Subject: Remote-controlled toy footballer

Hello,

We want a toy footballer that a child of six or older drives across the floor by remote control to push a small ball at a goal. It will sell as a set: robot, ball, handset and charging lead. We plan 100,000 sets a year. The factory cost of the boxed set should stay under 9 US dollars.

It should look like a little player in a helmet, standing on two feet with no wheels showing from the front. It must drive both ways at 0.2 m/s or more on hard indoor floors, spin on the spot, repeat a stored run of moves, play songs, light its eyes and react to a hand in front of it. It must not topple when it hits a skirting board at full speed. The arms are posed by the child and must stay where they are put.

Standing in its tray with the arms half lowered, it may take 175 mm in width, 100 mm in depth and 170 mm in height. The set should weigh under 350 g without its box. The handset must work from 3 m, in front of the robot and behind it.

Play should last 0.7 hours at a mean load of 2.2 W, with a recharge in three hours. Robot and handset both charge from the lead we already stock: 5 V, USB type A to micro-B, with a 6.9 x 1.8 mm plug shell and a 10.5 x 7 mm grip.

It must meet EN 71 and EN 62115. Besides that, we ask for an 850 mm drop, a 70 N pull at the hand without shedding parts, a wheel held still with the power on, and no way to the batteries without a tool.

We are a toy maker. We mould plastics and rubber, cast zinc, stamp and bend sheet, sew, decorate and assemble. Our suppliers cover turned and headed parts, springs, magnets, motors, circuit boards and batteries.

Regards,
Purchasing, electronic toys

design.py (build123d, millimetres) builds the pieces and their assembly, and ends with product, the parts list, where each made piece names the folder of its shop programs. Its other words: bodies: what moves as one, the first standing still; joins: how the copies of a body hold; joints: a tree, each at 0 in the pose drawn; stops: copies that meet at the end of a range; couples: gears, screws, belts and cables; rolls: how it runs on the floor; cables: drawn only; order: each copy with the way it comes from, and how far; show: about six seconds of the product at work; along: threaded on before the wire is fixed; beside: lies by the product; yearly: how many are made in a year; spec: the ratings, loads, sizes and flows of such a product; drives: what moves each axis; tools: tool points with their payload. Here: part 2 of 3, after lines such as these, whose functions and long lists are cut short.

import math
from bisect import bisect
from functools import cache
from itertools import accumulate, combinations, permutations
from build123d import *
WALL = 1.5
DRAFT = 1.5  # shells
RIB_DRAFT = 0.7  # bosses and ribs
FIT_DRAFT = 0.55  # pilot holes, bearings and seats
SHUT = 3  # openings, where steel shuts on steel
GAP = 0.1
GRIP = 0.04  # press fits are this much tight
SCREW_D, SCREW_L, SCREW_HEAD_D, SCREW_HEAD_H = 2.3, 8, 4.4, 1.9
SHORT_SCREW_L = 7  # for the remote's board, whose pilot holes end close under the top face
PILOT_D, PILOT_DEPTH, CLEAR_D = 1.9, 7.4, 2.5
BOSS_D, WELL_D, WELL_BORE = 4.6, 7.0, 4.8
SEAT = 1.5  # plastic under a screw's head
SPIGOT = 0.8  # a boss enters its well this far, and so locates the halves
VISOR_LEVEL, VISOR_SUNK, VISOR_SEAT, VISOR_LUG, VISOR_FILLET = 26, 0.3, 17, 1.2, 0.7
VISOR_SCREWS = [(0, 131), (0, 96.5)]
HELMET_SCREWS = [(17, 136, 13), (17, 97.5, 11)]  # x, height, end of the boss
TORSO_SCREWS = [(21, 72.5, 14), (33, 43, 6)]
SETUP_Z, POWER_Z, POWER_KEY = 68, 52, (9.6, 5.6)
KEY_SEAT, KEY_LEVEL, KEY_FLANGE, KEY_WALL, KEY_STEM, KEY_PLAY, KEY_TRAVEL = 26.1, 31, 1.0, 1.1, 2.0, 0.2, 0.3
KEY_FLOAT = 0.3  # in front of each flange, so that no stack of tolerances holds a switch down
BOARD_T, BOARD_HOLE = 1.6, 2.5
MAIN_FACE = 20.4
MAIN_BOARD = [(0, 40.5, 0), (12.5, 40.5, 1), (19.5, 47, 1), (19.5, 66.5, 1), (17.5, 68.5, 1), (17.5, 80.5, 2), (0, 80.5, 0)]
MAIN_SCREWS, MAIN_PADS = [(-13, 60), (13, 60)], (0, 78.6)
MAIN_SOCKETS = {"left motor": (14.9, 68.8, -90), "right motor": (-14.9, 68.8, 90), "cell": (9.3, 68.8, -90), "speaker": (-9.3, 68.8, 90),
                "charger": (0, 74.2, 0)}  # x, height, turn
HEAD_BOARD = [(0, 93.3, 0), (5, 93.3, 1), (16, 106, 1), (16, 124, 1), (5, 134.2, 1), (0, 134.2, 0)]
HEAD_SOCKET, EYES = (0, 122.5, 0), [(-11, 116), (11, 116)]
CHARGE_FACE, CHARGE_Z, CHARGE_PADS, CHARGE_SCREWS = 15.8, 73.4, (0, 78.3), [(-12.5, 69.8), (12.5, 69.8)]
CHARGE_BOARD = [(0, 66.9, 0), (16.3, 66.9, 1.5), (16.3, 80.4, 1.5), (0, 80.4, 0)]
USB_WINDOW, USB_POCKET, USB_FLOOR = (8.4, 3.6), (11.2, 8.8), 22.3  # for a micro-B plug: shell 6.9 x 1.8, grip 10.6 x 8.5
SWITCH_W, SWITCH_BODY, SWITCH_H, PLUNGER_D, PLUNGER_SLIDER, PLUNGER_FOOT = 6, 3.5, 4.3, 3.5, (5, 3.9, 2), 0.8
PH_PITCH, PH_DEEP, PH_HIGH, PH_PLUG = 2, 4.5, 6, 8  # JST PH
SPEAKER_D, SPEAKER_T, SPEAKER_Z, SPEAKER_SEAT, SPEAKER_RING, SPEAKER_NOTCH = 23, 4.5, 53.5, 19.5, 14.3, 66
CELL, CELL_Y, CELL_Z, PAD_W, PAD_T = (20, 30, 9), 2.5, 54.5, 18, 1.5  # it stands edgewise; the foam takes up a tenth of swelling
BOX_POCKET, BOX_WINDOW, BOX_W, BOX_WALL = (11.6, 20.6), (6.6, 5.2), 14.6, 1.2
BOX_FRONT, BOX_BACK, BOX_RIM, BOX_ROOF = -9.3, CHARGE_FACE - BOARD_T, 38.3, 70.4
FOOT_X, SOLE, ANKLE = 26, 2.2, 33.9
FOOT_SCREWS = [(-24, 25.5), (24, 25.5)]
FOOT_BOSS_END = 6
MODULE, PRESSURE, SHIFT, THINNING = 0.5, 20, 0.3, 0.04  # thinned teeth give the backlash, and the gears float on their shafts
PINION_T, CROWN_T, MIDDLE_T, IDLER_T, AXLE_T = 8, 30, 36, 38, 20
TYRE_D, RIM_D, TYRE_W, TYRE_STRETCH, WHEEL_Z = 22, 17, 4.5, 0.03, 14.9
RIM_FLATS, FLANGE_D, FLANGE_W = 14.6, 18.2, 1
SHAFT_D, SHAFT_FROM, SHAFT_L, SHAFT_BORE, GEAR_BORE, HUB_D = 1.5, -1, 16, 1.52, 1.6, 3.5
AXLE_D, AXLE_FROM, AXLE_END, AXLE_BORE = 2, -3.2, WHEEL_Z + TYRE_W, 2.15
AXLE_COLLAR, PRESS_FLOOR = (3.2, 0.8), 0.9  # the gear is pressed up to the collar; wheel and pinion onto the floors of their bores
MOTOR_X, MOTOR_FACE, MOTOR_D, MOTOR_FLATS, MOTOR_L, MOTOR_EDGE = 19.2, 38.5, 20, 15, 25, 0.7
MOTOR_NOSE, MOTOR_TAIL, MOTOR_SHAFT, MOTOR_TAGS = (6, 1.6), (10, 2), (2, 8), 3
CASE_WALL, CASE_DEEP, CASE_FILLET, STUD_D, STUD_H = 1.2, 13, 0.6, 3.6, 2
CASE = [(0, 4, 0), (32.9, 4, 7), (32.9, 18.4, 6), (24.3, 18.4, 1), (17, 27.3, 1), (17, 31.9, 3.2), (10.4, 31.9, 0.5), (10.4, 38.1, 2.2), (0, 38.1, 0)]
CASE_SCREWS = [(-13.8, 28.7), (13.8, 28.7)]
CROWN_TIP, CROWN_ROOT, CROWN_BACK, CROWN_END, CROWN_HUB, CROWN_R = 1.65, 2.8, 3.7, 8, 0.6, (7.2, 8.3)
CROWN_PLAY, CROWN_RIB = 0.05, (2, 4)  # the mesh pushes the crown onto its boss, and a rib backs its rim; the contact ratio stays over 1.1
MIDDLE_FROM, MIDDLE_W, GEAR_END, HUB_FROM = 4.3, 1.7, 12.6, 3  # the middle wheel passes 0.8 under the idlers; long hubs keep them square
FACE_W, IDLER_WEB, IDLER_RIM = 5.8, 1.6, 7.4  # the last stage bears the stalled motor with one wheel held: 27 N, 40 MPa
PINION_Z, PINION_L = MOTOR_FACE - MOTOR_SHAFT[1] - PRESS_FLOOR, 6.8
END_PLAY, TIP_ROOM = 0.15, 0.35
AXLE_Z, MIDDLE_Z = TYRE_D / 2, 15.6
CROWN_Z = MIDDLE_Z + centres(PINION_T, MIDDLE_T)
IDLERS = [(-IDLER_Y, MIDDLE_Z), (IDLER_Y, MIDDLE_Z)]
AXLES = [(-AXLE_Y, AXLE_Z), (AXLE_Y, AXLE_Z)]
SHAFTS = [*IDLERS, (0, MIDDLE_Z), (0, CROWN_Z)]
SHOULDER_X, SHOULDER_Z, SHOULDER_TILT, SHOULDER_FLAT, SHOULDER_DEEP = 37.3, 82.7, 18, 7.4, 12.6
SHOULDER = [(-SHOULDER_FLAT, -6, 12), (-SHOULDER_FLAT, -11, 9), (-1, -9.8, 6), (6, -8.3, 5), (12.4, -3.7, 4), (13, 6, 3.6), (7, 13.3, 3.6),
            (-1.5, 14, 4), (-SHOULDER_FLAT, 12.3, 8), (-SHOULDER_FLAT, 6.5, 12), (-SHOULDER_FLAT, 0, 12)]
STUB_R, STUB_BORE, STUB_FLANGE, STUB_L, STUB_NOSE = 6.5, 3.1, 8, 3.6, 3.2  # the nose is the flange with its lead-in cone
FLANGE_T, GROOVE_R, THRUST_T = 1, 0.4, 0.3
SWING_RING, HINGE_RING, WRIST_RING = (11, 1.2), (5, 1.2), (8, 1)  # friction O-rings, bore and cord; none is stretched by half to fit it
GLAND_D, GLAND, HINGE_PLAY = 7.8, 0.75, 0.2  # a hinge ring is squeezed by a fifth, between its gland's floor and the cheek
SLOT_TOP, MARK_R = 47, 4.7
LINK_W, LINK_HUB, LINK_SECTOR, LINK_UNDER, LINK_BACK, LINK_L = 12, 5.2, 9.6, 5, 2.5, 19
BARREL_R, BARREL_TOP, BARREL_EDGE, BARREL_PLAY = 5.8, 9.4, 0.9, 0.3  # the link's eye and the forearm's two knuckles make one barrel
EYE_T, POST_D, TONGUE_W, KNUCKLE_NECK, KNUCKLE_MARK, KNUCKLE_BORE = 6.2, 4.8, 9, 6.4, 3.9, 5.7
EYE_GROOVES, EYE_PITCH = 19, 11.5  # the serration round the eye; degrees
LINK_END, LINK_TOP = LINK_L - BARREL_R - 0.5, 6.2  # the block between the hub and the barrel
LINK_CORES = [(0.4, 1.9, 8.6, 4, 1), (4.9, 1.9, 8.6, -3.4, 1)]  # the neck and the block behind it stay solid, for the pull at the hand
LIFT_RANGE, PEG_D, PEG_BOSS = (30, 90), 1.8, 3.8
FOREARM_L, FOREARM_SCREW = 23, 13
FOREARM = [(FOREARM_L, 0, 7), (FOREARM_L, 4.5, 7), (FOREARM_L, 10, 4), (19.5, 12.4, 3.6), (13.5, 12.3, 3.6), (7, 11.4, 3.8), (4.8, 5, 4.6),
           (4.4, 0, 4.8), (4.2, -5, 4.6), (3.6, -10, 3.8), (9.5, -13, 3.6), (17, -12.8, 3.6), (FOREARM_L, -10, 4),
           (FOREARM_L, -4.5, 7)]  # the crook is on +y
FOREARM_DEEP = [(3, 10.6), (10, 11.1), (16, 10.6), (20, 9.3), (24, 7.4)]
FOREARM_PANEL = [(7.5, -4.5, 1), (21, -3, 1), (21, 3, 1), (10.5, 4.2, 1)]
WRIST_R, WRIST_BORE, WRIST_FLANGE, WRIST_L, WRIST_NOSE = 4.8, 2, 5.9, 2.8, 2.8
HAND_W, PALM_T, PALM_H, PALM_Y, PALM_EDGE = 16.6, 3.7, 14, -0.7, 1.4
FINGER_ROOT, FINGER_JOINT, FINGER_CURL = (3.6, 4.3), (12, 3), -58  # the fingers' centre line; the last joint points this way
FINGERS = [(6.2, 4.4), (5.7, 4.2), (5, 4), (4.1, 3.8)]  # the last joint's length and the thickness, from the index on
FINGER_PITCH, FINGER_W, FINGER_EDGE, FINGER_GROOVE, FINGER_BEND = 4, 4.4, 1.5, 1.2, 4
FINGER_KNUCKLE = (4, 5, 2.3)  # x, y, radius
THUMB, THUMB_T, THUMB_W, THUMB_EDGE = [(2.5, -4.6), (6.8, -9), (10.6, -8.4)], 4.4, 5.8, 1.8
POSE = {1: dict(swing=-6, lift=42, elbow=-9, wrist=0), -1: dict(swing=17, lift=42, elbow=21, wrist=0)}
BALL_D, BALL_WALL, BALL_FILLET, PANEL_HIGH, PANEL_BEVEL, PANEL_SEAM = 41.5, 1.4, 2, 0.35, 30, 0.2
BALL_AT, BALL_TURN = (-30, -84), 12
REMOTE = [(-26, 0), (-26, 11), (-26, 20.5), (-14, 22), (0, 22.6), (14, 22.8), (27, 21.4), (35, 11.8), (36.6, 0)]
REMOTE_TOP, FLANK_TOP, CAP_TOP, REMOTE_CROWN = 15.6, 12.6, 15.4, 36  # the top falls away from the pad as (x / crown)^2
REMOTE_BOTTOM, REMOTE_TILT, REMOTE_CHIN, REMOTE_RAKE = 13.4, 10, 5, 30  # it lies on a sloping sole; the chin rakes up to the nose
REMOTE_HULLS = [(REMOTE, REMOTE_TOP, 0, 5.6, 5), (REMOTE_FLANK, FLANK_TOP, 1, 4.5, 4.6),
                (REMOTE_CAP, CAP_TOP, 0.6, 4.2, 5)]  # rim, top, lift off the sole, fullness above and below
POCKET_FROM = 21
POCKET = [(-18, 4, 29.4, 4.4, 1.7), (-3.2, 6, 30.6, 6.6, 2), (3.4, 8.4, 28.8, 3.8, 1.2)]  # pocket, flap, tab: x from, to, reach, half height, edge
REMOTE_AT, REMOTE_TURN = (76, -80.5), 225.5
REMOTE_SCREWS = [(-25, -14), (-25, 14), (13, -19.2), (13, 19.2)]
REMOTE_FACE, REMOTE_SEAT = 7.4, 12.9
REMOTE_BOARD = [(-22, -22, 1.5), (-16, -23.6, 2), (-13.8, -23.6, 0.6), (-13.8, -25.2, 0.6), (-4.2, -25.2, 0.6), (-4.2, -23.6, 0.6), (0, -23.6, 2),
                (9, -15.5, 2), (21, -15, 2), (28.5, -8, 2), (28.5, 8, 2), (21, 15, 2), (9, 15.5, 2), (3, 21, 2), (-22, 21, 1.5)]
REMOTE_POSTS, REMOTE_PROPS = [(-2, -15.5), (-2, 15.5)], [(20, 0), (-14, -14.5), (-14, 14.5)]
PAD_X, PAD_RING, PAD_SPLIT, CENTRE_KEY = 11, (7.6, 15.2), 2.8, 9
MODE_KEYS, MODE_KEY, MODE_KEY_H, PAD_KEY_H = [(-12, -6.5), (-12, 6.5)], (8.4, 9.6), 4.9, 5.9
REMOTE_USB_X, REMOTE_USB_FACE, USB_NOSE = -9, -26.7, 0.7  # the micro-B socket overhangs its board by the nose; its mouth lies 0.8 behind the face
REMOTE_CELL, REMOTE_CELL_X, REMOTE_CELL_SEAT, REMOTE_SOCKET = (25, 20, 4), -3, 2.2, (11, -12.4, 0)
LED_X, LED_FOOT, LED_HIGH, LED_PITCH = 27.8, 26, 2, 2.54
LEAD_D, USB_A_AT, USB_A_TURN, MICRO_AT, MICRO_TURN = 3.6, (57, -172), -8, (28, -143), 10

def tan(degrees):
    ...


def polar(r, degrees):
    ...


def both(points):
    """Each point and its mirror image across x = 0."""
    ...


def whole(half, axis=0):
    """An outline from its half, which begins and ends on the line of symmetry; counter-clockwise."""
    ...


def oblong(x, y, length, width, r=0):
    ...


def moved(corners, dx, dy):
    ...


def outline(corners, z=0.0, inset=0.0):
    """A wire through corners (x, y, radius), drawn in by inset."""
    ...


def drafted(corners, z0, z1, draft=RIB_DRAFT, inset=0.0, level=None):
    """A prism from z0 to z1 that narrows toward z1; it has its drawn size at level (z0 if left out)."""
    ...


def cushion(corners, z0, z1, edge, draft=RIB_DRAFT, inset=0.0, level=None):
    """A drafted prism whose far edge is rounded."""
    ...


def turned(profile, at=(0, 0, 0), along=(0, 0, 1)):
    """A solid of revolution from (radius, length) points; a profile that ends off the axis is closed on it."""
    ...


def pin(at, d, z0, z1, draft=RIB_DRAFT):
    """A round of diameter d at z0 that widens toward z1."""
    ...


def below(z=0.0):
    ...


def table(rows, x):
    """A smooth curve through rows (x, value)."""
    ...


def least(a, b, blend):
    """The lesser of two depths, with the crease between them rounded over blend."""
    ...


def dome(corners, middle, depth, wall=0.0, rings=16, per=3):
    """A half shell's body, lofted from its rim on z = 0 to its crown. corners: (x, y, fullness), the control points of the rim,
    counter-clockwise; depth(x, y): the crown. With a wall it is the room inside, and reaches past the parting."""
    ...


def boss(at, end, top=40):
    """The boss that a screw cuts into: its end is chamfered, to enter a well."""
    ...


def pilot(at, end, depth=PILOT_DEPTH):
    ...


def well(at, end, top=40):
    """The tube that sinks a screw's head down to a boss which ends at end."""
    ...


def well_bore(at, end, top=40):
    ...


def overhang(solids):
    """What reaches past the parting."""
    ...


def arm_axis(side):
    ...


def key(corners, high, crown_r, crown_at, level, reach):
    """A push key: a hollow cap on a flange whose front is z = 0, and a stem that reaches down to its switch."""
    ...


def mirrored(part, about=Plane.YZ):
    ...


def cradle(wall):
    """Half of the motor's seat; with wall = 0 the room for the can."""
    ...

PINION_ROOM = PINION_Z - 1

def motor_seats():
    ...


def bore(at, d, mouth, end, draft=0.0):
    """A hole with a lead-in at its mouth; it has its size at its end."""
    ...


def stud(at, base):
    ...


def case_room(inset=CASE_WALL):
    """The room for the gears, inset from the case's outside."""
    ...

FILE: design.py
@cache
def make_gear_case():
    top, thrust = CASE_DEEP + CASE_WALL, GEAR_END + END_PLAY
    ends = [thrust, thrust, thrust, CROWN_END + CROWN_PLAY]
    with BuildPart() as p:
        add(cushion(whole(CASE), 0, top, CASE_FILLET + CASE_WALL))
        add(cradle(CASE_WALL))
        add([stud(s, top) for s in SHAFTS] + [pin(s, 5, top + 0.3, top - 0.5, 10) for s in AXLES])
        add([case_room(), cradle(0)], mode=Mode.SUBTRACT)
        add([pin(s, 2 * (tip_radius(AXLE_T, SHIFT) + TIP_ROOM), CASE_DEEP, -1) for s in AXLES], mode=Mode.SUBTRACT)
        add(motor_seats(), mode=Mode.SUBTRACT)
        add(drafted(oblong(0, CROWN_Z + CROWN_R[1] + 0.4, *CROWN_RIB), CROWN_BACK + GAP, top - 1, -RIB_DRAFT))
        add([pin(s, HUB_D + 0.2, end, top - 0.5) for s, end in zip(SHAFTS, ends)] + [pin(s, 4.6, thrust, top - 0.5) for s in AXLES])
        add([boss(s, -SPIGOT, top - 1) for s in CASE_SCREWS])
        add([bore(s, SHAFT_BORE, end, SHAFT_FROM + SHAFT_L + GAP, FIT_DRAFT) for s, end in zip(SHAFTS, ends)], mode=Mode.SUBTRACT)
        add([bore(s, AXLE_BORE, thrust, top + 1, FIT_DRAFT) for s in AXLES], mode=Mode.SUBTRACT)
        add([pilot(s, -SPIGOT, CASE_DEEP - 1) for s in CASE_SCREWS], mode=Mode.SUBTRACT)
    return p.part


@cache
def make_gear_lid():
    """Its bosses reach into the case, up to the gears. The axles' bores go through, so that an anvil backs each while its wheel is pressed on."""
    ends = [END_PLAY - z for z in (HUB_FROM, HUB_FROM, MIDDLE_FROM, CROWN_HUB)]
    r = MOTOR_NOSE[0] / 2 + GAP / 2 + CASE_WALL
    with BuildPart() as p:
        add(drafted(whole(CASE), 0, CASE_WALL))
        add(cradle(CASE_WALL))
        add(turned([(0, PINION_ROOM - CASE_WALL), (r, PINION_ROOM - 0.8), (r, MOTOR_FACE - 0.5)], along=(0, 1, 0)).cut(below()))
        add([stud(s, CASE_WALL) for s in SHAFTS] + [pin(s, 4.6, CASE_WALL + STUD_H, 0.5) for s in AXLES])
        add([pin(s, 6, SPIGOT + SEAT, 0.5, SHUT) for s in CASE_SCREWS])
        add([pin(s, HUB_D, end, 0.5) for s, end in zip(SHAFTS, ends)] + [pin(s, 4.4, END_PLAY - HUB_FROM, 0.5) for s in AXLES])
        add(cradle(0), mode=Mode.SUBTRACT)
        add(motor_seats(), mode=Mode.SUBTRACT)
        add([bore(s, SHAFT_BORE, end, GAP - SHAFT_FROM, FIT_DRAFT) for s, end in zip(SHAFTS, ends)], mode=Mode.SUBTRACT)
        add([bore(s, AXLE_BORE, END_PLAY - HUB_FROM, GAP - AXLE_FROM, FIT_DRAFT) for s in AXLES], mode=Mode.SUBTRACT)
        add([turned([(BOSS_D / 2 + 0.1, -0.1), (BOSS_D / 2 + 0.05, SPIGOT), (CLEAR_D / 2, SPIGOT), (CLEAR_D / 2, 5)], s) for s in CASE_SCREWS],
            mode=Mode.SUBTRACT)
    return p.part


def involute(r, base):
    angle = math.acos(min(base / r, 1))
    return math.tan(angle) - angle


def half_tooth(teeth, shift, r):
    """Half the angle, in radians, that a tooth fills at radius r."""
    pitch = MODULE * teeth / 2
    base = pitch * math.cos(math.radians(PRESSURE))
    return (MODULE * (math.pi / 2 + 2 * shift * tan(PRESSURE)) - THINNING) / (2 * pitch) + involute(pitch, base) - involute(r, base)


def tip_radius(teeth, shift):
    """Pinions have shortened tips, to keep a land."""
    return MODULE * (teeth / 2 + 1 + shift - 0.1 * (teeth < 12))


def toothed(teeth, shift, z):
    """The face of a spur gear with a tooth on +x."""
    pitch = MODULE * teeth / 2
    root, tip = pitch - MODULE * (1.25 - shift), tip_radius(teeth, shift)
    start = max(root, pitch * math.cos(math.radians(PRESSURE)))
    at = lambda k, side, r: (*polar(r, 360 * k / teeth + side * math.degrees(half_tooth(teeth, shift, r))), z)
    radii, edges = (start, (start + tip) / 2, tip), []
    for k in range(teeth):
        edges += [Edge.make_three_point_arc(*(at(k, side, r) for r in radii)) for side in (-1, 1)]
        edges += [Edge.make_line(at(k, -1, tip), at(k, 1, tip)), Edge.make_line(at(k, 1, root), at(k + 1, -1, root))]
        edges += [Edge.make_line(at(k, side, root), at(k, side, start)) for side in (-1, 1) if start > root]
    return Face(Wire(edges))


@cache
def make_motor_pinion():
    with BuildPart() as p:
        extrude(toothed(PINION_T, SHIFT, 0), PINION_L, dir=(0, 0, 1))
        add(bore((0, 0), MOTOR_SHAFT[0] - GRIP, PINION_L, PRESS_FLOOR), mode=Mode.SUBTRACT)
    return p.part


def crown_flanks(r):
    """A crown tooth's section at radius r: the rack that rolls with the pinion there."""
    rolling, base = r * PINION_T / CROWN_T, MODULE * PINION_T / 2 * math.cos(math.radians(PRESSURE))
    thick = 2 * math.pi * r / CROWN_T - 2 * rolling * half_tooth(PINION_T, SHIFT, rolling) - 0.1
    half = lambda z: thick / 2 + (z - rolling) * math.tan(math.acos(base / rolling))
    reach = tip_radius(PINION_T, SHIFT)
    flank = [(half(CROWN_TIP), CROWN_TIP), (half(reach - 0.1), reach - 0.1), (half(reach), CROWN_ROOT)]
    return Wire.make_polygon([(r, s * w, z) for s in (1, -1) for w, z in flank[::s]])


@cache
def make_crown_gear():
    tooth = Solid.make_loft([crown_flanks(r) for r in (CROWN_R[0], sum(CROWN_R) / 2, CROWN_R[1])], ruled=True)
    with BuildPart() as p:
        add(turned([(HUB_D / 2, CROWN_HUB), (HUB_D / 2, CROWN_ROOT), (CROWN_R[1] + 0.2, CROWN_ROOT), (CROWN_R[1] + 0.2, CROWN_BACK)]))
        with PolarLocations(0, CROWN_T):
            add(tooth)
        extrude(toothed(PINION_T, SHIFT, CROWN_BACK), CROWN_END - CROWN_BACK, dir=(0, 0, 1))
        add(pin((0, 0), GEAR_BORE, 0, GEAR_END, 0), mode=Mode.SUBTRACT)
    return p.part


@cache
def make_middle_gear():
    with BuildPart() as p:
        extrude(toothed(MIDDLE_T, -SHIFT, MIDDLE_FROM), MIDDLE_W, dir=(0, 0, 1))
        extrude(toothed(PINION_T, SHIFT, MIDDLE_FROM + MIDDLE_W), GEAR_END - MIDDLE_FROM - MIDDLE_W, dir=(0, 0, 1))
        add(pin((0, 0), GEAR_BORE, 0, GEAR_END + 1, 0), mode=Mode.SUBTRACT)
    return p.part


@cache
def make_idler_gear():
    with BuildPart() as p:
        extrude(toothed(IDLER_T, -SHIFT, GEAR_END - FACE_W), FACE_W, dir=(0, 0, 1))
        add(pin((0, 0), 2 * IDLER_RIM, GEAR_END - IDLER_WEB, HUB_FROM), mode=Mode.SUBTRACT)
        add(pin((0, 0), HUB_D - 0.2, HUB_FROM, GEAR_END - 1, FIT_DRAFT))
        add(pin((0, 0), GEAR_BORE, 0, GEAR_END + 1, 0), mode=Mode.SUBTRACT)
    return p.part


@cache
def make_axle_gear():
    with BuildPart() as p:
        extrude(toothed(AXLE_T, SHIFT, GEAR_END - FACE_W), FACE_W, dir=(0, 0, 1))
        add(pin((0, 0), 4.6, HUB_FROM, GEAR_END - 1))
        seat = GEAR_END - AXLE_COLLAR[1]
        add([pin((0, 0), AXLE_COLLAR[0] + 2 * GAP, seat, GEAR_END + 1), bore((0, 0), AXLE_D - GRIP, seat, 0)], mode=Mode.SUBTRACT)
    return p.part


def axle_profile():
    r, collar, seat = AXLE_D / 2, AXLE_COLLAR[0] / 2, GEAR_END - AXLE_COLLAR[1]
    return [(r - 0.3, AXLE_FROM), (r, AXLE_FROM + 0.3), (r, seat - 0.2), (r + 0.2, seat), (collar - 0.15, seat), (collar, seat + 0.15),
            (collar, GEAR_END - 0.15), (collar - 0.15, GEAR_END), (r + 0.2, GEAR_END), (r, GEAR_END + 0.2), (r, AXLE_END - 0.3), (r - 0.3, AXLE_END)]


@cache
def make_axle():
    # It is knurled under the gear and under the wheel; the knurls are drawn smooth
    with BuildPart() as p:
        add(turned(axle_profile()))
    return p.part


def tyre_seat(scale, z0, z1):
    """The rim's bed, with two flats that drive the tyre."""
    return pin((0, 0), RIM_D * scale, z0, z1, 0) & drafted(oblong(0, 0, RIM_FLATS * scale, 2 * RIM_D), z0, z1, 0)


@cache
def make_wheel():
    """z = 0 is its inner face; the tyre is stretched on between the two flanges."""
    r, w = RIM_FLATS / 2 - 1.1, TYRE_W
    with BuildPart() as p:
        add([tyre_seat(1, 0, w), pin((0, 0), FLANGE_D, 0, FLANGE_W, 0), pin((0, 0), FLANGE_D, w - FLANGE_W, w, 0)])
        add(turned([(r, -0.1), (r - 0.1, w - 1.3)]).cut(pin((0, 0), 4.8, -1, w)), mode=Mode.SUBTRACT)
        add(pin((0, 0), 4.4, w + PRESS_FLOOR, w, 10))
        add(bore((0, 0), AXLE_D - GRIP, 0, w), mode=Mode.SUBTRACT)
    return p.part


@cache
def make_tyre():
    with BuildPart() as p:
        Cylinder(TYRE_D / 2, TYRE_W, align=(Align.CENTER, Align.CENTER, Align.MIN))
        fillet(p.edges().filter_by(GeomType.CIRCLE), 0.8)
        add([pin((0, 0), FLANGE_D + 0.4, z, z + FLANGE_W, 0) for z in (0, TYRE_W - FLANGE_W)], mode=Mode.SUBTRACT)
        add(tyre_seat(1 - TYRE_STRETCH, 0, TYRE_W), mode=Mode.SUBTRACT)
    return p.part


@cache
def make_motor_can():
    """130-size motor: shaft along +z from the front face, two solder tags at the tail."""
    with BuildPart() as p:
        with BuildSketch():
            Circle(MOTOR_D / 2)
            Rectangle(MOTOR_D, MOTOR_FLATS, mode=Mode.INTERSECT)
        extrude(amount=-MOTOR_L)
        fillet(p.edges(), MOTOR_EDGE)
        add([pin((0, 0), MOTOR_NOSE[0], 0, MOTOR_NOSE[1], 0), pin((0, 0), MOTOR_TAIL[0], -MOTOR_L, -MOTOR_L - MOTOR_TAIL[1], 0)])
        with Locations(*[(x, 0, -MOTOR_L - MOTOR_TAIL[1] - 1) for x in (-MOTOR_TAGS, MOTOR_TAGS)]):
            Box(0.4, 2.4, 2)
        add([pin((0, 0), MOTOR_SHAFT[0] + 0.06, -MOTOR_L - 1, 3, 0), pin((0, 0), 13, -20, -3, 0)], mode=Mode.SUBTRACT)
    return p.part


@cache
def make_motor_rotor():
    r = MOTOR_SHAFT[0] / 2
    with BuildPart() as p:
        add(turned([(r, -MOTOR_L - 0.8), (r, -19.9), (2, -19.9), (2, -16), (6.2, -16), (6.2, -6), (2, -6), (2, -3.1), (r, -3.1),
                    (r, MOTOR_SHAFT[1] - 0.2), (r - 0.2, MOTOR_SHAFT[1])]))
    return p.part


@cache
def make_capacitor():
    """It lies between the motor's tags."""
    with BuildPart() as p:
        Box(3.6, 2.2, 1.8)
        fillet(p.edges(), 0.7)
        Cylinder(0.3, 2 * MOTOR_TAGS - 0.4, rotation=(0, 90, 0))
    return p.part


# ================================================================ arms
@cache
def shoulder_body(wall=0.0):
    return dome(SHOULDER, (1.5, 1), lambda a, b: SHOULDER_DEEP, wall, rings=16, per=5)


def link_angle(lift):
    """The link's direction in the shoulder, for a lift measured from plumb."""
    return lift - 90 - SHOULDER_TILT


def turned_by(point, degrees):
    return tuple(Vector(*point).rotate(Axis.Z, degrees))[:2]


PEG_AT = turned_by((-LINK_BACK - PEG_BOSS / 2 - 0.1, 8.3), link_angle(LIFT_RANGE[1]))  # its boss stops the lifted arm


def shoulder_notches():
    """The slot that the link swings in, whose lower end stops it, and the stub's bore."""
    low = link_angle(LIFT_RANGE[0])
    corners = [turned_by((3, -LINK_UNDER), low), turned_by((18, -LINK_UNDER), low), (22, -10), polar(22, SLOT_TOP), polar(4, SLOT_TOP)]
    slot = drafted([(x, y, 0) for x, y in corners], -1, LINK_W / 2 + 0.25, SHUT, level=LINK_W / 2)
    return [slot, turned([(STUB_BORE, -SHOULDER_FLAT - STUB_L - STUB_NOSE - 1.5), (STUB_BORE, -SHOULDER_FLAT + 2.5)], along=(1, 0, 0))]


def flanged_stub(r, flange, face, length, nose, ring):
    """A stub along -x from the face, with a groove for its friction ring, the flange that traps it, and a cone that leads the ring on."""
    end, middle, (bore_d, cord) = face - length, face - length / 2, ring
    groove = [(middle + 0.75 * cord, r, 0), (middle + 0.65 * cord, bore_d / 2, GROOVE_R), (middle - 0.65 * cord, bore_d / 2, GROOVE_R),
              (middle - 0.75 * cord, r, 0)]
    corners = [(face + 0.8, 0, 0), (face + 0.8, r, 0), *groove, (end, r, 0), (end - 0.05, flange, 0.2), (end - FLANGE_T, flange, 0.8),
               (end - nose + 0.15, bore_d / 2 - 0.2, 0), (end - nose, 0, 0)]
    return Solid.revolve(Face(outline(corners)), 360, Axis.X).rotate(Axis.X, -90)


@cache
def shoulder_half(front):
    """x runs outward along the swing axis, z along the lift axis. The screw draws the back's cheek onto the end of the front's post."""
    cheek, far = LINK_W / 2, LINK_W / 2 + HINGE_PLAY
    with BuildPart() as room:
        add(shoulder_body(WALL))
        add(pin(PEG_AT, PEG_BOSS, 0, 20), mode=Mode.SUBTRACT)
        add(drafted(oblong(PEG_AT[0], PEG_AT[1] + 4, 1.6, 7), 0, 20, -RIB_DRAFT), mode=Mode.SUBTRACT)
    with BuildPart() as p:
        add(shoulder_body())
        add(flanged_stub(STUB_R - GAP, STUB_FLANGE, -SHOULDER_FLAT, STUB_L, STUB_NOSE, SWING_RING).cut(below()))
        collar = [(STUB_R - 1, -SHOULDER_FLAT - THRUST_T), (STUB_FLANGE, 0.05 - SHOULDER_FLAT - THRUST_T), (STUB_FLANGE, 1 - SHOULDER_FLAT)]
        add(turned(collar, along=(1, 0, 0)).cut(below()))
        add(room.part, mode=Mode.SUBTRACT)
        add(shoulder_notches(), mode=Mode.SUBTRACT)
        if front:
            ring = pin((0, 0), 9.4, cheek, SHOULDER_DEEP - 1.2).cut(pin((0, 0), 7.2, SHOULDER_DEEP, cheek - 1))
            add([ring, post(-far, cheek, SHOULDER_DEEP - 1)])
            add(turned([(PEG_D / 2 - 0.3, -2.5), (PEG_D / 2, -2.2), (PEG_D / 2, 0)], PEG_AT))
            add(pilot((0, 0), -far, LINK_W - 2), mode=Mode.SUBTRACT)
        else:
            add(pin((0, 0), GLAND_D + 0.4, far, SHOULDER_DEEP - 1))
            add([counterbore((0, 0), far), bore(PEG_AT, PEG_D + GAP, 0, 7, FIT_DRAFT)], mode=Mode.SUBTRACT)
        add(ring_mark(MARK_R, SHOULDER_DEEP), mode=Mode.SUBTRACT)
    return p.part


def post(end, root, top):
    """A pivot post; a screw goes into its end."""
    r = lambda z: POST_D / 2 + (z - root) * tan(FIT_DRAFT)
    return turned([(r(end) - 0.3, end), (r(end), end + 0.3), (r(top), top)])


def counterbore(at, face, d=WELL_BORE):
    return turned([(CLEAR_D / 2, face - 1), (CLEAR_D / 2, face + SEAT), (d / 2, face + SEAT), (d / 2 + 0.2, face + 12)], at)


def ring_mark(r, top):
    return turned([(r + 0.6, top + 0.5), (r, top - 0.4)]).cut(turned([(r - 1.1, top + 0.6), (r - 0.4, top - 0.5)]))


def make_left_shoulder_front():
    return shoulder_half(True)


def make_left_shoulder_back():
    return mirrored(shoulder_half(False))


def make_right_shoulder_front():
    return mirrored(shoulder_half(True))


def make_right_shoulder_back():
    return shoulder_half(False)


@cache
def make_arm_link():
    """x runs from the lift axis (y) to the elbow axis (z)."""
    with BuildPart() as p:
        with BuildSketch(Plane.XZ):
            Circle(LINK_SECTOR)
            Polygon((-LINK_BACK - 0.1, 0), (0, -LINK_UNDER), (12, -LINK_UNDER), (12, 12), (-LINK_BACK + 0.05, 12), align=None, mode=Mode.INTERSECT)
            Circle(LINK_HUB)
            add(Face(outline([(5, -LINK_UNDER, 0), (LINK_END - 0.1, -LINK_UNDER, 0.8), (LINK_END, 0, 0), (LINK_END - 0.1, LINK_TOP, 1.2),
                              (5, LINK_TOP, 0)])))
        extrude(amount=LINK_W / 2, both=True)
        with BuildSketch(Plane.YZ.offset(-10)):
            lean = 10 * tan(0.6)
            Polygon(*[(s * (LINK_W / 2 - lean * abs(z) / 10), z) for s, z in ((1, -10), (1, 0), (1, 10), (-1, 10), (-1, 0), (-1, -10))], align=None)
        extrude(amount=30, mode=Mode.INTERSECT)
        groove = [(BARREL_R - 0.2, 0, 0), (BARREL_R + 0.2, -0.55, 0), (BARREL_R + 0.2, 0.55, 0)]
        for s in (-1, 1):
            add([pin((LINK_L, 0), 2 * BARREL_R, 0, s * EYE_T / 2, -RIB_DRAFT), drafted(oblong(LINK_END + 1, 0, 6, TONGUE_W), 0, s * EYE_T / 2)])
            add([drafted(groove, 0, s * EYE_T / 2, -RIB_DRAFT).moved(Location((LINK_L, 0), EYE_PITCH * (k - EYE_GROOVES // 2)))
                 for k in range(EYE_GROOVES)], mode=Mode.SUBTRACT)
        add([drafted(oblong(x, 0, long, wide, 0.5), floor, 12 * side, -1) for x, long, wide, floor, side in LINK_CORES], mode=Mode.SUBTRACT)
        gland = lambda face: [(GLAND_D / 2, face - GLAND), (GLAND_D / 2 + 0.05, face + 0.5)]
        add([turned([(POST_D / 2 + GAP, 0), (POST_D / 2 + GAP, LINK_W / 2 - GLAND), *gland(LINK_W / 2)], along=(0, s, 0)) for s in (-1, 1)],
            mode=Mode.SUBTRACT)  # a gland in each face, so that one link serves both arms
        add([bore((LINK_L, 0), POST_D + 2 * GAP, EYE_T / 2, -EYE_T), turned(gland(EYE_T / 2), (LINK_L, 0), (0, 0, -1))], mode=Mode.SUBTRACT)
    return p.part


@cache
def forearm_body(wall=0.0):
    return dome(FOREARM, (14, 0), lambda x, y: table(FOREARM_DEEP, x), wall, rings=18)


def knuckle_face(outer):
    return EYE_T / 2 + (0 if outer else HINGE_PLAY)


def forearm_notches(outer):
    """The seat that hugs the link's eye, and the wrist's bearing."""
    return [pin((0, 0), 2 * (BARREL_R + BARREL_PLAY), knuckle_face(outer), -1, SHUT + 0.5),
            turned([(WRIST_R, FOREARM_L - WRIST_L - 1), (WRIST_R, FOREARM_L + 1)], along=(1, 0, 0))]


def knuckle(face):
    """One end of the elbow's barrel, on a short neck."""
    with BuildPart() as p:
        add(pin((0, 0), 2 * BARREL_R, face, BARREL_TOP, -1))
        fillet(p.edges().group_by(Axis.Z)[-1], BARREL_EDGE)
        add(drafted(oblong(BARREL_R, 0, 4, KNUCKLE_NECK), face, BARREL_TOP - 0.6, 2))
    return p.part


@cache
def forearm_half(outer):
    """x runs from the elbow axis (z) to the wrist. The elbow's screw draws the inner knuckle onto the end of the outer one's post."""
    face, end, screw = knuckle_face(outer), -knuckle_face(False), (FOREARM_SCREW, 0)
    with BuildPart() as room:
        add(forearm_body(WALL))
        add(pin((0, 0), 2 * (BARREL_R + BARREL_PLAY + 1.25), -1, 15), mode=Mode.SUBTRACT)
        add(drafted(oblong(FOREARM_L - WRIST_L + 3.2, 0, 6, 2 * WRIST_FLANGE + 2.2), -1, 15, -RIB_DRAFT), mode=Mode.SUBTRACT)
        add(boss(screw, 0) if outer else well(screw, 0), mode=Mode.SUBTRACT)
    with BuildPart() as p:
        add(forearm_body())
        add(knuckle(face))
        if outer:
            add(forearm_body(-0.35).intersect(drafted(FOREARM_PANEL, 7, 14, SHUT)).solids())
        add(room.part, mode=Mode.SUBTRACT)
        add(forearm_notches(outer), mode=Mode.SUBTRACT)
        if outer:  # its knuckle is hollow round the post
            add(pin((0, 0), 2 * (BARREL_R - WALL), face, BARREL_TOP - WALL - 0.2, -1), mode=Mode.SUBTRACT)
            add(post(end, face, BARREL_TOP - 1))
            add([pilot((0, 0), end, 10.5), pilot(screw, 0, 8.5), ring_mark(KNUCKLE_MARK, BARREL_TOP)], mode=Mode.SUBTRACT)
        else:
            add(overhang([well(screw, 0)]))
            add([counterbore((0, 0), face, KNUCKLE_BORE), well_bore(screw, 0)], mode=Mode.SUBTRACT)
    return p.part


def make_left_forearm_outer():
    return mirrored(forearm_half(True), Plane.XZ)


def make_left_forearm_inner():
    return forearm_half(False)


def make_right_forearm_outer():
    return forearm_half(True)


def make_right_forearm_inner():
    return mirrored(forearm_half(False), Plane.XZ)


def digit(path, thick, knuckled=False):
    """The outline of a finger or the thumb: a bar with a round tip, bent along path."""
    with BuildSketch() as s:
        with BuildLine():
            FilletPolyline(*path, radius=FINGER_BEND)
            offset(amount=thick / 2, side=Side.BOTH)
        make_face()
        if knuckled:
            with Locations(FINGER_KNUCKLE[:2]):
                Circle(FINGER_KNUCKLE[2])
            fillet(s.vertices().sort_by_distance((FINGER_KNUCKLE[0] + 2, FINGER_KNUCKLE[1] + 1))[0], FINGER_BEND / 2)
    return s.sketch


def rounded_bar(shape, top, wide, edge):
    with BuildPart() as p:
        extrude(shape.moved(Pos(0, 0, top)), wide, dir=(0, 0, -1))
        fillet(p.edges().filter_by(Plane.XY), edge)
    return p.part


def finger_line(k):
    """A finger's centre line, and the level of its middle; the index is 0."""
    tip = Vector(*FINGER_JOINT) + Vector(*polar(FINGERS[k][0], FINGER_CURL))
    return [FINGER_ROOT, FINGER_JOINT, (tip.X, tip.Y)], FINGER_PITCH * ((len(FINGERS) - 1) / 2 - k)


def finger(k):
    """It is flat toward its neighbours, and a web fills the inside of the hand: the grooves run along the back."""
    path, level = finger_line(k)
    with BuildPart() as p:
        add(rounded_bar(digit(path, FINGERS[k][1], True), level + FINGER_W / 2, FINGER_W, FINGER_EDGE))
        for side, shorter in ((1, k), (-1, k + 1)):
            if 0 < shorter < len(FINGERS):
                split(bisect_by=Plane((0, 0, level + side * FINGER_PITCH / 2), z_dir=(0, 0, side)), keep=Keep.BOTTOM)
                web = digit(finger_line(shorter)[0], FINGERS[k][1] + GAP).moved(Pos(0, 0, level))
                web = (web & web.moved(Pos(0, -FINGER_GROOVE))).face()
                add(Solid.extrude_taper(web, Vector(0, 0, side * FINGER_PITCH / 2), -side * RIB_DRAFT))
    return p.part


def wrist_core(far=8):
    """The hollow in the hand's stub."""
    end = PALM_T - 2
    return turned([(WRIST_BORE - 0.6, end), (WRIST_BORE, end - 0.6), (WRIST_BORE + far * tan(FIT_DRAFT), -far)], along=(1, 0, 0))


@cache
def make_left_hand():
    """x runs from the wrist to the finger tips; the fingers lie on +y, the thumb on -y and +z."""
    lean = HAND_W / 2 * tan(RIB_DRAFT)
    with BuildPart() as p:
        for z, back, front in ((-HAND_W / 2, lean, PALM_T - 2 * lean), (0, 0, PALM_T - lean), (HAND_W / 2, lean, PALM_T)):
            with BuildSketch(Plane.XY.offset(z)), Locations(((back + front) / 2, PALM_Y)):
                RectangleRounded(front - back, PALM_H - 2 * back, PALM_EDGE + 0.2)
        loft(ruled=True)
        fillet(p.edges().group_by(Axis.Z)[0] + p.edges().group_by(Axis.Z)[-1], PALM_EDGE)
        add(flanged_stub(WRIST_R - GAP, WRIST_FLANGE, 0, WRIST_L + GAP, WRIST_NOSE, WRIST_RING))
        add(rounded_bar(digit(THUMB, THUMB_T), finger_line(0)[1] + FINGER_W / 2, THUMB_W, THUMB_EDGE))
        for k in range(len(FINGERS)):
            add(finger(k))
        add(wrist_core(), mode=Mode.SUBTRACT)
    return p.part


def make_right_hand():
    return mirrored(make_left_hand(), Plane.XY)


# ================================================================ ball
@cache
def ball_faces():
    """The corners of the 32 faces of a truncated icosahedron with a pentagon on top."""
    apexes = [Vector(0, 0, s) for s in (1, -1)] + [Vector(*polar(2, 36 * k), (-1) ** k).normalized() for k in range(10)]
    near = lambda a, b: 0.4 < a.dot(b) < 0.5
    cut = lambda a, b: (a * 2 + b).normalized() * (BALL_D / 2)
    faces = [[cut(a, b) for b in apexes if near(a, b)] for a in apexes]
    faces += [[cut(a, b) for a, b in permutations(t, 2)] for t in combinations(apexes, 3) if all(near(a, b) for a, b in combinations(t, 2))]
    out = []
    for corners in faces:
        middle = sum(corners, Vector()) / len(corners)
        frame = Plane(middle, x_dir=corners[0] - middle, z_dir=middle)
        out.append((middle, sorted(corners, key=lambda c: math.atan2((q := frame.to_local_coords(c)).Y, q.X))))
    return out


def ball_sector(side, size):
    """The sixteen faces above (1) or below (-1) the zigzag seam, solid to the middle; size is 1 for the ball's own."""
    faces = [[c * size for c in corners] for middle, corners in ball_faces() if middle.Z * side > 0]
    edges = [(a, b) for c in faces for a, b in zip(c, c[1:] + c[:1])]
    seam = [(a, b) for a, b in edges if not any((a - d).length < 1e-6 and (b - c).length < 1e-6 for c, d in edges)]
    return Solid(Shell([Face(Wire.make_polygon(corners)) for corners in faces + [[a, b, Vector()] for a, b in seam]])).fix()


def ball_room():
    size = 1 - 2.2 * BALL_WALL / BALL_D
    room = Solid(Shell([Face(Wire.make_polygon([c * size for c in corners])) for _, corners in ball_faces()])).fix()
    return room.fillet(BALL_FILLET, room.edges())


def ball_panel(middle, corners):
    """A raised panel with bevelled edges."""
    # A bevel that faces the seam is flatter than the rest, so that it leaves the mould
    frame = Plane(middle, x_dir=corners[0] - middle, z_dir=middle)
    sides = []
    for a, b in zip(corners, corners[1:] + corners[:1]):
        out = (a + b) / 2 - middle
        steepest = math.degrees(math.atan2(frame.z_dir.Z, -out.normalized().Z)) - DRAFT
        sides.append((frame.to_local_coords(middle + out), PANEL_HIGH / tan(min(PANEL_BEVEL, steepest))))

    def ring(up):
        lines = [(out.normalized(), out.length - PANEL_SEAM - run * up) for out, run in sides]
        meet = lambda m, p, n, q: Vector(p * n.Y - q * m.Y, q * m.X - p * n.X) / m.cross(n).Z + Vector(0, 0, PANEL_HIGH * up)
        return Wire.make_polygon([frame.from_local_coords(meet(*a, *b)) for a, b in zip(lines, lines[1:] + lines[:1])])

    return Solid.make_loft([ring(0), ring(1)], ruled=True)


@cache
def make_ball_half():
    """Two alike interlock along the panels' seams."""
    with BuildPart() as p:
        add(ball_sector(1, 1))
        add(ball_room(), mode=Mode.SUBTRACT)
        add([ball_panel(middle, corners) for middle, corners in ball_faces() if middle.Z > 0])
    return p.part


# ================================================================ remote
def remote_hull(top, wall, rim, high, lift, above, under):
    nose, middle = REMOTE[-1][0], (rim[0][0] + rim[-1][0]) / 2
    keel = lambda x, y: least(REMOTE_BOTTOM + 0.4 + x * tan(REMOTE_TILT), REMOTE_CHIN + (nose - x) * tan(REMOTE_RAKE), 3) - lift
    crown = lambda x, y: high - ((x - PAD_X) / REMOTE_CROWN) ** 2
    corners = [(x, y, above if top else under) for x, y in whole(rim, 1)]
    return dome(corners[-1:] + corners[:-1], (middle, 0), crown if top else keel, wall, rings=20)


def side_pocket(side, wall):
    """The pocket and its flap are hollow; the tab is solid."""
    return [cushion(oblong((x0 + x1) / 2, side * (POCKET_FROM + reach - wall) / 2, x1 - x0 - 2 * wall, reach - wall - POCKET_FROM, edge + 0.8 - wall),
                    -0.2 * (wall > 0), high - wall, max(edge - wall, 0.4), 2) for x0, x1, reach, high, edge in POCKET[: 2 if wall else 3]]


@cache
def remote_body(top, wall=0.0):
    """x runs toward the emitter."""
    with BuildPart() as p:
        for hull in REMOTE_HULLS:
            add(remote_hull(top, wall, *hull))
        for block in side_pocket(-1, wall) + side_pocket(1, wall):
            add(block)
    return p.part


REMOTE_SOLE = Pos(0, 0, REMOTE_BOTTOM) * Rot(0, -REMOTE_TILT, 0) * Rot(180, 0, 0)  # the floor, in the bottom shell's frame

def direction_key():
    """The outline of an arrow key, about its own switch; +x points away from the pad's middle."""
    inner, outer = PAD_RING
    edge = lambda r: 45 - math.degrees(math.asin(PAD_SPLIT / 2 / r))
    arc = lambda r, k: r / math.cos(math.radians(edge(r) / k))
    corners = [(*polar(outer, -edge(outer)), 1.4), *[(*polar(arc(outer, 2), s * edge(outer) / 2), 10) for s in (-1, 1)],
               (*polar(outer, edge(outer)), 1.4),
               (*polar(inner, edge(inner)), 1.2), (arc(inner, 1) * 0.9, 0, 3), (*polar(inner, -edge(inner)), 1.2)]
    return moved(corners, -sum(PAD_RING) / 2, 0)


def remote_keys():
    """Each key's outline, place and turn."""
    arrows = [(direction_key(), (PAD_X + x, y), a) for a in range(45, 360, 90) for x, y in [polar(sum(PAD_RING) / 2, a)]]
    centre = [(oblong(0, 0, CENTRE_KEY, CENTRE_KEY, 3.2), (PAD_X, 0), 45)]
    return arrows + centre + [(oblong(0, 0, *MODE_KEY, 3.4), at, 0) for at in MODE_KEYS]


def remote_openings():
    return [drafted(c, REMOTE_SEAT - 1, REMOTE_TOP + 0.3, SHUT, -KEY_PLAY, REMOTE_TOP).moved(Location(at, turn)) for c, at, turn in remote_keys()]


def emitter_window(far=38):
    return turned([(1.5, 31.5), (1.5 + (far - 31.5) * tan(1), far)], (0, 0, REMOTE_FACE + LED_HIGH), (1, 0, 0))


def remote_usb_window(far=32):
    plane = Plane((REMOTE_USB_X, 0, REMOTE_FACE + 1.4), x_dir=(1, 0, 0), z_dir=(0, -1, 0))
    return drafted(oblong(0, 0, *USB_WINDOW, 0.6), 24.8, far, -1).moved(plane.location)


def usb_bay(grow=0.0):
    """The hollow in the socket's hood, and the room for the board's edge beside it."""
    return [drafted(oblong(REMOTE_USB_X, REMOTE_USB_FACE + wall + 4, wide, 8, r), -1, REMOTE_FACE + high + grow, inset=-grow, level=REMOTE_FACE)
            for wide, wall, high, r in ((10.2, 1.3, 3.4, 0.4), (16, 2.8, 0.3, 1.5))]


def remote_shell(top, posts):
    with BuildPart() as room:
        add(remote_body(top, WALL))
        add(posts, mode=Mode.SUBTRACT)
    with BuildPart() as shell:
        add(remote_body(top))
        if top:
            add(cushion(oblong(REMOTE_USB_X, REMOTE_USB_FACE + 4.5, 12.8, 9, 1.2), 2, REMOTE_FACE + 4.7, 0.8, 1))  # the socket's hood
            add(cushion(oblong(REMOTE_USB_X, REMOTE_USB_FACE + 6.6, 5.2, 3.6, 0.7), REMOTE_FACE + 4, REMOTE_FACE + 6.4, 0.5, 4))  # the tab over it
            add(cushion(oblong(REMOTE[-1][0] - 3.3, 0, 7, 7.4, 2), 0, REMOTE_FACE + 5, 1.2, 4))  # the emitter's hood
        add(room.part, mode=Mode.SUBTRACT)
    return shell.part


REMOTE_BOSS_END = -SPIGOT


@cache
def make_remote_top():
    deck = drafted(whole([(-18.5, 0, 0), (-18.5, 13, 3), (-2, 13, 0), (5, 18, 0), (18, 18, 0), (PAD_X + 19, 9, 0), (PAD_X + 19, 0, 0)], 1),
                   REMOTE_SEAT + KEY_FLOAT, 20, -SHUT)
    ribs = [drafted(oblong(x, y * 1.2, 3, 6), 0.5, 20, -RIB_DRAFT) for x, y in REMOTE_SCREWS[2:]]
    ribs += [drafted(oblong(x - 3.5, y, 4, 2.4), 0.5, 20, -RIB_DRAFT) for x, y in REMOTE_SCREWS[:2]]
    bosses = [boss(s, REMOTE_BOSS_END) for s in REMOTE_SCREWS]
    flange_room = drafted(oblong(MODE_KEYS[0][0], 0, MODE_KEY[0] + 2.6, 25.2, 4), REMOTE_SEAT - 1, REMOTE_SEAT + KEY_FLOAT)  # for the mode keys
    with BuildPart() as p:
        add(remote_shell(True, bosses + [boss(s, REMOTE_FACE) for s in REMOTE_POSTS] + [deck, *ribs]))
        add(overhang(bosses))
        add(flange_room, mode=Mode.SUBTRACT)
        add(remote_openings() + [remote_usb_window(), emitter_window()], mode=Mode.SUBTRACT)
        add(usb_bay(), mode=Mode.SUBTRACT)
        add([pilot(s, REMOTE_BOSS_END, 11) for s in REMOTE_SCREWS], mode=Mode.SUBTRACT)
        add([pilot(s, REMOTE_FACE, PILOT_DEPTH - 0.8) for s in REMOTE_POSTS], mode=Mode.SUBTRACT)
    return p.part


@cache
def make_remote_bottom():
    wells = [well(s, -REMOTE_BOSS_END) for s in REMOTE_SCREWS]
    bed = drafted(oblong(REMOTE_CELL_X, 0, 20, 15, 2), REMOTE_CELL_SEAT, -1, -25).moved(REMOTE_SOLE)
    props = [pin(s, 2.6, BOARD_T + GAP - REMOTE_FACE, 20) for s in REMOTE_PROPS]  # they bear the board when a key is pressed
    with BuildPart() as p:
        add(remote_shell(False, [*wells, *props, bed]))
        add(overhang(props))
        add(below().moved(REMOTE_SOLE), mode=Mode.SUBTRACT)
        add([well_bore(s, -REMOTE_BOSS_END) for s in REMOTE_SCREWS], mode=Mode.SUBTRACT)
    return p.part


def remote_cap(k):
    return remote_keys()[k][0], PAD_KEY_H if k < 5 else MODE_KEY_H, 40, (0, 0), REMOTE_TOP - REMOTE_SEAT


def remote_key(k):
    return key(*remote_cap(k), REMOTE_SEAT - REMOTE_FACE - SWITCH_H)


@cache
def make_direction_key():
    return remote_key(0)


@cache
def make_centre_key():
    return remote_key(4)


@cache
def make_mode_key():
    return remote_key(5)


# ================================================================ boards and bought parts
def board(corners, holes):
    with BuildPart() as p:
        extrude(Face(outline(corners)), BOARD_T, dir=(0, 0, 1))
        with Locations(*holes):
            Hole(BOARD_HOLE / 2)
    return p.part


def make_main_board():
    return board(whole(MAIN_BOARD), MAIN_SCREWS)


def make_head_board():
    return board(whole(HEAD_BOARD), VISOR_SCREWS)


def make_charge_board():
    return board(whole(CHARGE_BOARD), CHARGE_SCREWS)


def make_remote_board():
    return board(REMOTE_BOARD, REMOTE_POSTS)


def tapping_screw(length):
    r, head = SCREW_D / 2, SCREW_HEAD_D / 2
    with BuildPart() as p:
        add(turned([(0.25, -length), (r, 1.84 - length), (r, 0), (head, 0), (head, 1.1), (1.45, SCREW_HEAD_H)]))
        with Locations((0, 0, SCREW_HEAD_H)):
            Box(2.2, 0.5, 2, mode=Mode.SUBTRACT)
            Box(0.5, 2.2, 2, mode=Mode.SUBTRACT)
    return p.part


@cache
def make_screw():
    return tapping_screw(SCREW_L)


@cache
def make_short_screw():
    return tapping_screw(SHORT_SCREW_L)


def o_ring(bore_d, cord):
    with BuildPart() as p:
        Torus((bore_d + cord) / 2, cord / 2)
    return p.part


def make_swing_ring():
    return o_ring(*SWING_RING)


def make_hinge_ring():
    return o_ring(*HINGE_RING)


def make_wrist_ring():
    return o_ring(*WRIST_RING)


def make_gear_shaft():
    r = SHAFT_D / 2
    with BuildPart() as p:
        add(turned([(r - 0.15, 0), (r, 0.15), (r, SHAFT_L - 0.15), (r - 0.15, SHAFT_L)]))
    return p.part


ON_FLOOR = (Align.CENTER, Align.CENTER, Align.MIN)


def make_switch_body():
    with BuildPart() as p:
        Box(SWITCH_W, SWITCH_W, SWITCH_BODY, align=ON_FLOOR)
        with Locations((0, 0, PLUNGER_FOOT - KEY_TRAVEL)):
            Box(*(size + play for size, play in zip(PLUNGER_SLIDER, (GAP, GAP, KEY_TRAVEL))), align=ON_FLOOR, mode=Mode.SUBTRACT)
            Cylinder((PLUNGER_D + GAP) / 2, SWITCH_H, align=ON_FLOOR, mode=Mode.SUBTRACT)
    return p.part


def make_switch_plunger():
    with BuildPart() as p:
        with Locations((0, 0, PLUNGER_FOOT)):
            Box(*PLUNGER_SLIDER, align=ON_FLOOR)
            Cylinder(PLUNGER_D / 2, SWITCH_H - PLUNGER_FOOT, align=ON_FLOOR)
    return p.part


def ph_length(ways):
    return PH_PITCH * (ways - 1) + 3.9


def socket(ways):
    with BuildPart() as p:
        Box(ph_length(ways), PH_DEEP, PH_HIGH, align=ON_FLOOR)
        with Locations((0, 0, 1.5)):
            Box(ph_length(ways) - 1, PH_DEEP - 1, PH_HIGH, align=ON_FLOOR, mode=Mode.SUBTRACT)
        with Locations((0, PH_DEEP / 2, 2.5)):
            Box(1.2, 2, PH_HIGH, align=ON_FLOOR, mode=Mode.SUBTRACT)
    return p.part


def plug(ways):
    with BuildPart() as p:
        with Locations((0, 0, 1.5)):
            Box(ph_length(ways) - 1 + GRIP, PH_DEEP - 1, PH_HIGH - 1.5, align=ON_FLOOR)
        with Locations((0, 0, PH_HIGH)):
            Box(ph_length(ways), PH_DEEP, PH_PLUG - PH_HIGH, align=ON_FLOOR)
        with Locations((0, PH_DEEP / 2 - 0.5, 3)):
            Box(1, 1, PH_HIGH - 3, align=ON_FLOOR)
    return p.part


def make_socket_2_way():
    return socket(2)


def make_socket_4_way():
    return socket(4)


def make_socket_5_way():
    return socket(5)


def make_plug_2_way():
    return plug(2)


def make_plug_4_way():
    return plug(4)


def make_plug_5_way():
    return plug(5)


def make_speaker():
    """Its rim is z = 0, its magnet toward -z."""
    r = SPEAKER_D / 2
    with BuildPart() as p:
        add(turned([(6, -SPEAKER_T), (6, -2.4), (r, -2), (r, 0), (r - 1.5, 0), (4, -1.2), (0, -0.5)]))
    return p.part


def pouch(size):
    with BuildPart() as p:
        Box(*size, align=ON_FLOOR)
        fillet(p.edges(), 1)
    return p.part


def make_cell():
    return pouch(CELL)


def make_remote_cell():
    return pouch(REMOTE_CELL)


def make_cell_pad():
    """A strip of foam, folded round the cell's faces and its lower end."""
    _, long, thick = CELL
    with BuildPart() as p:
        with Locations((0, -PAD_T / 2, -PAD_T)):
            Box(PAD_W, long + PAD_T, thick + 2 * PAD_T, align=ON_FLOOR)
        fillet(p.edges().filter_by(Axis.X).group_by(Axis.Y)[0], PAD_T + 1)
        add(pouch((2 * PAD_W, long + 4, thick)).moved(Pos(0, 2)), mode=Mode.SUBTRACT)
    return p.part


def make_emitter():
    """A 3 mm LED. Its leads are bent down toward -y, into the board."""
    with BuildPart() as p:
        add(turned([(1.9, 0), (1.9, 1), (1.5, 1), (1.5, 3.66), (1.05, 4.7), (0.15, 5.16)]))
        with Locations((-LED_PITCH / 2, 0, 0), (LED_PITCH / 2, 0, 0)):
            Box(0.5, 0.5, LED_X - LED_FOOT, align=(Align.CENTER, Align.CENTER, Align.MAX))
            with Locations((0, 0, LED_FOOT - LED_X + 0.25)):
                Box(0.5, LED_HIGH, 0.5, align=(Align.CENTER, Align.MAX, Align.CENTER))
    return p.part


def usb_plug(grip, shell):
    """An overmoulded plug along +x from its strain relief, lying on z = 0."""
    with BuildPart() as p:
        with Locations((grip[0] / 2, 0, grip[2] / 2)):
            Box(*grip)
        fillet(p.edges().filter_by(Axis.X), 2)
        add(turned([(LEAD_D / 2 + 0.4, -7), (grip[2] / 2 - 0.6, 0)], (0, 0, grip[2] / 2), (1, 0, 0)))
        with Locations((grip[0], 0, grip[2] / 2)):
            Box(2, shell[1] - 0.6, shell[2] - 0.6)
    return p.part


USB_A_GRIP, USB_A = (22, 16, 8), (12, 12, 4.5)  # USB type A
MICRO_GRIP, MICRO_B = (16, 10.5, 7), (6, 6.9, 1.8)  # USB micro-B


def plug_shell(size):
    with BuildPart() as p:
        Box(*size, align=(Align.MIN, Align.CENTER, Align.CENTER))
        Box(3 * size[0], size[1] - 0.6, size[2] - 0.6, mode=Mode.SUBTRACT)
    return p.part


def make_usb_a_grip():
    return usb_plug(USB_A_GRIP, USB_A)


def make_usb_a_shell():
    return plug_shell(USB_A)


def make_micro_usb_grip():
    return usb_plug(MICRO_GRIP, MICRO_B)


def make_micro_usb_shell():
    return plug_shell(MICRO_B)


# ================================================================ places
SIDES = {1: "left", -1: "right"}
FRONT = Location(Plane.XZ)
BACK = Location(Plane((0, 0, 0), x_dir=(-1, 0, 0), z_dir=(0, 1, 0)))
OVER = Rot(0, 180, 0)
FLIP = Rot(180, 0, 0)
REMOTE_UP = Pos(*REMOTE_AT, REMOTE_BOTTOM * math.cos(math.radians(REMOTE_TILT))) * Rot(0, 0, REMOTE_TURN) * Rot(0, -REMOTE_TILT, 0)
REMOTE_CELL_PLACE = REMOTE_UP * FLIP * REMOTE_SOLE * Pos(REMOTE_CELL_X, 0, REMOTE_CELL_SEAT)


def facing(way, x):
    """A frame at x whose z points along way * X, with its y up."""
    return Location(Plane((x, 0, 0), x_dir=(0, way, 0), z_dir=(way, 0, 0)))


def drive(side):
    return facing(side, side * MOTOR_X)


def arm(side):
    """The frames of the shoulder, link, forearm and hand."""
    pose, (ax, az, _) = POSE[side], arm_axis(side)
    shoulder = Location(Plane((side * SHOULDER_X, 0, SHOULDER_Z), x_dir=(ax, 0, az), z_dir=(0, -side, 0))) * Rot(-side * pose["swing"], 0, 0)
    link = shoulder * Rot(0, 0, link_angle(pose["lift"])) * Rot(-90, 0, 0)
    forearm = link * Pos(LINK_L, 0, 0) * Rot(0, 0, -side * pose["elbow"])
    return shoulder, link, forearm, forearm * Pos(FOREARM_L + GAP, 0, 0) * Rot(90 + side * pose["wrist"], 0, 0)


def hinge_rings(side):
    """The places of the rings at the lift, against the shoulder's back, and at the elbow."""
    (shoulder, _, forearm, _), sunk = arm(side), (GLAND - HINGE_PLAY) / 2
    return shoulder * Pos(0, 0, side * (sunk - LINK_W / 2)), forearm * Pos(0, 0, sunk - EYE_T / 2)


def meshed(turn, teeth, at, other, other_at):
    """How far the other gear is turned when it meshes with this one."""
    line = math.degrees(math.atan2(other_at[1] - at[1], other_at[0] - at[0]))
    return line + 180 - 180 / other - (turn - line) * teeth / other


CROWN_TURN = 90 + 180 / CROWN_T
MIDDLE_TURN = meshed(CROWN_TURN, PINION_T, (0, CROWN_Z), MIDDLE_T, (0, MIDDLE_Z))
IDLER_TURNS = [meshed(MIDDLE_TURN, PINION_T, (0, MIDDLE_Z), IDLER_T, at) for at in IDLERS]
AXLE_TURNS = [meshed(turn, IDLER_T, at, AXLE_T, axle) for turn, at, axle in zip(IDLER_TURNS, IDLERS, AXLES)]
MOTOR = Pos(0, MOTOR_FACE, 0) * Rot(90, 0, 0)
SWITCHES = [FRONT * Pos(0, z, MAIN_FACE) for z in (SETUP_Z, POWER_Z)] + [REMOTE_UP * Pos(*at, REMOTE_FACE) for _, at, _ in remote_keys()]
REMOTE_KEYS = [REMOTE_UP * Pos(*at, REMOTE_SEAT) * Rot(0, 0, turn) for _, at, turn in remote_keys()]
SOCKETS = {name: frame * Pos(x, y, face - BOARD_T) * Rot(0, 0, turn) * OVER
           for frame, face, sockets in ((FRONT, MAIN_FACE, MAIN_SOCKETS), (FRONT, VISOR_SEAT - VISOR_LUG, {"head": HEAD_SOCKET}),
                                        (REMOTE_UP, REMOTE_FACE, {"remote cell": REMOTE_SOCKET})) for name, (x, y, turn) in sockets.items()}
TWO_WAY = [name for name in SOCKETS if name not in ("charger", "head")]
CELL_PLACE = facing(1, -CELL[2] / 2) * Pos(CELL_Y, CELL_Z)
USB_A_PLACE, MICRO_PLACE = Location(USB_A_AT, USB_A_TURN) * Pos(-USB_A_GRIP[0], 0), Location(MICRO_AT, MICRO_TURN)
SHORT_SCREWS = [REMOTE_UP * Pos(*s, REMOTE_FACE - BOARD_T) * OVER for s in REMOTE_POSTS]
SCREWS = {
    "torso": [BACK * Pos(x, z, SEAT - end) for x, z, end in both(TORSO_SCREWS)],
    "helmet": [BACK * Pos(x, z, SEAT - end) for x, z, end in both(HELMET_SCREWS)],
    "main board": [FRONT * Pos(*s, MAIN_FACE - BOARD_T) * OVER for s in MAIN_SCREWS],
    "head board": [FRONT * Pos(*s, VISOR_SEAT - VISOR_LUG - BOARD_T) * OVER for s in VISOR_SCREWS],
    "charge board": [BACK * Pos(*s, BOX_BACK - BOX_WALL) * OVER for s in CHARGE_SCREWS],
    "remote": [REMOTE_UP * FLIP * Pos(*s, SEAT - REMOTE_BOSS_END) for s in REMOTE_SCREWS],
}
for side, name in SIDES.items():
    SCREWS[f"{name} case"] = [drive(side) * OVER * Pos(*s, SPIGOT + SEAT) for s in CASE_SCREWS]
    SCREWS[f"{name} foot"] = [facing(-side, side * FOOT_X) * Pos(*s, SEAT - FOOT_BOSS_END) for s in FOOT_SCREWS]
    SCREWS[f"{name} shoulder"] = [arm(side)[0] * (OVER if side > 0 else Pos()) * Pos(0, 0, LINK_W / 2 + HINGE_PLAY + SEAT)]
    SCREWS[f"{name} forearm"] = [arm(side)[2] * FLIP * Pos(x, 0, z + SEAT) for x, z in ((0, knuckle_face(False)), (FOREARM_SCREW, 0))]


def ball_place():
    """It lies on a hexagon."""
    turn = Rot(0, 0, BALL_TURN) * Rot(0, math.degrees(math.atan(3 - math.sqrt(5))), 0)
    low = min((turn * Pos(middle + (c - middle) * 0.9 + middle.normalized() * PANEL_HIGH)).position.Z for middle, corners in ball_faces()
              for c in corners)
    return Pos(*BALL_AT, -low) * turn


if __name__ == "__main__":
    screw, shaft, switch, plunger = make_screw(), make_gear_shaft(), make_switch_body(), make_switch_plunger()
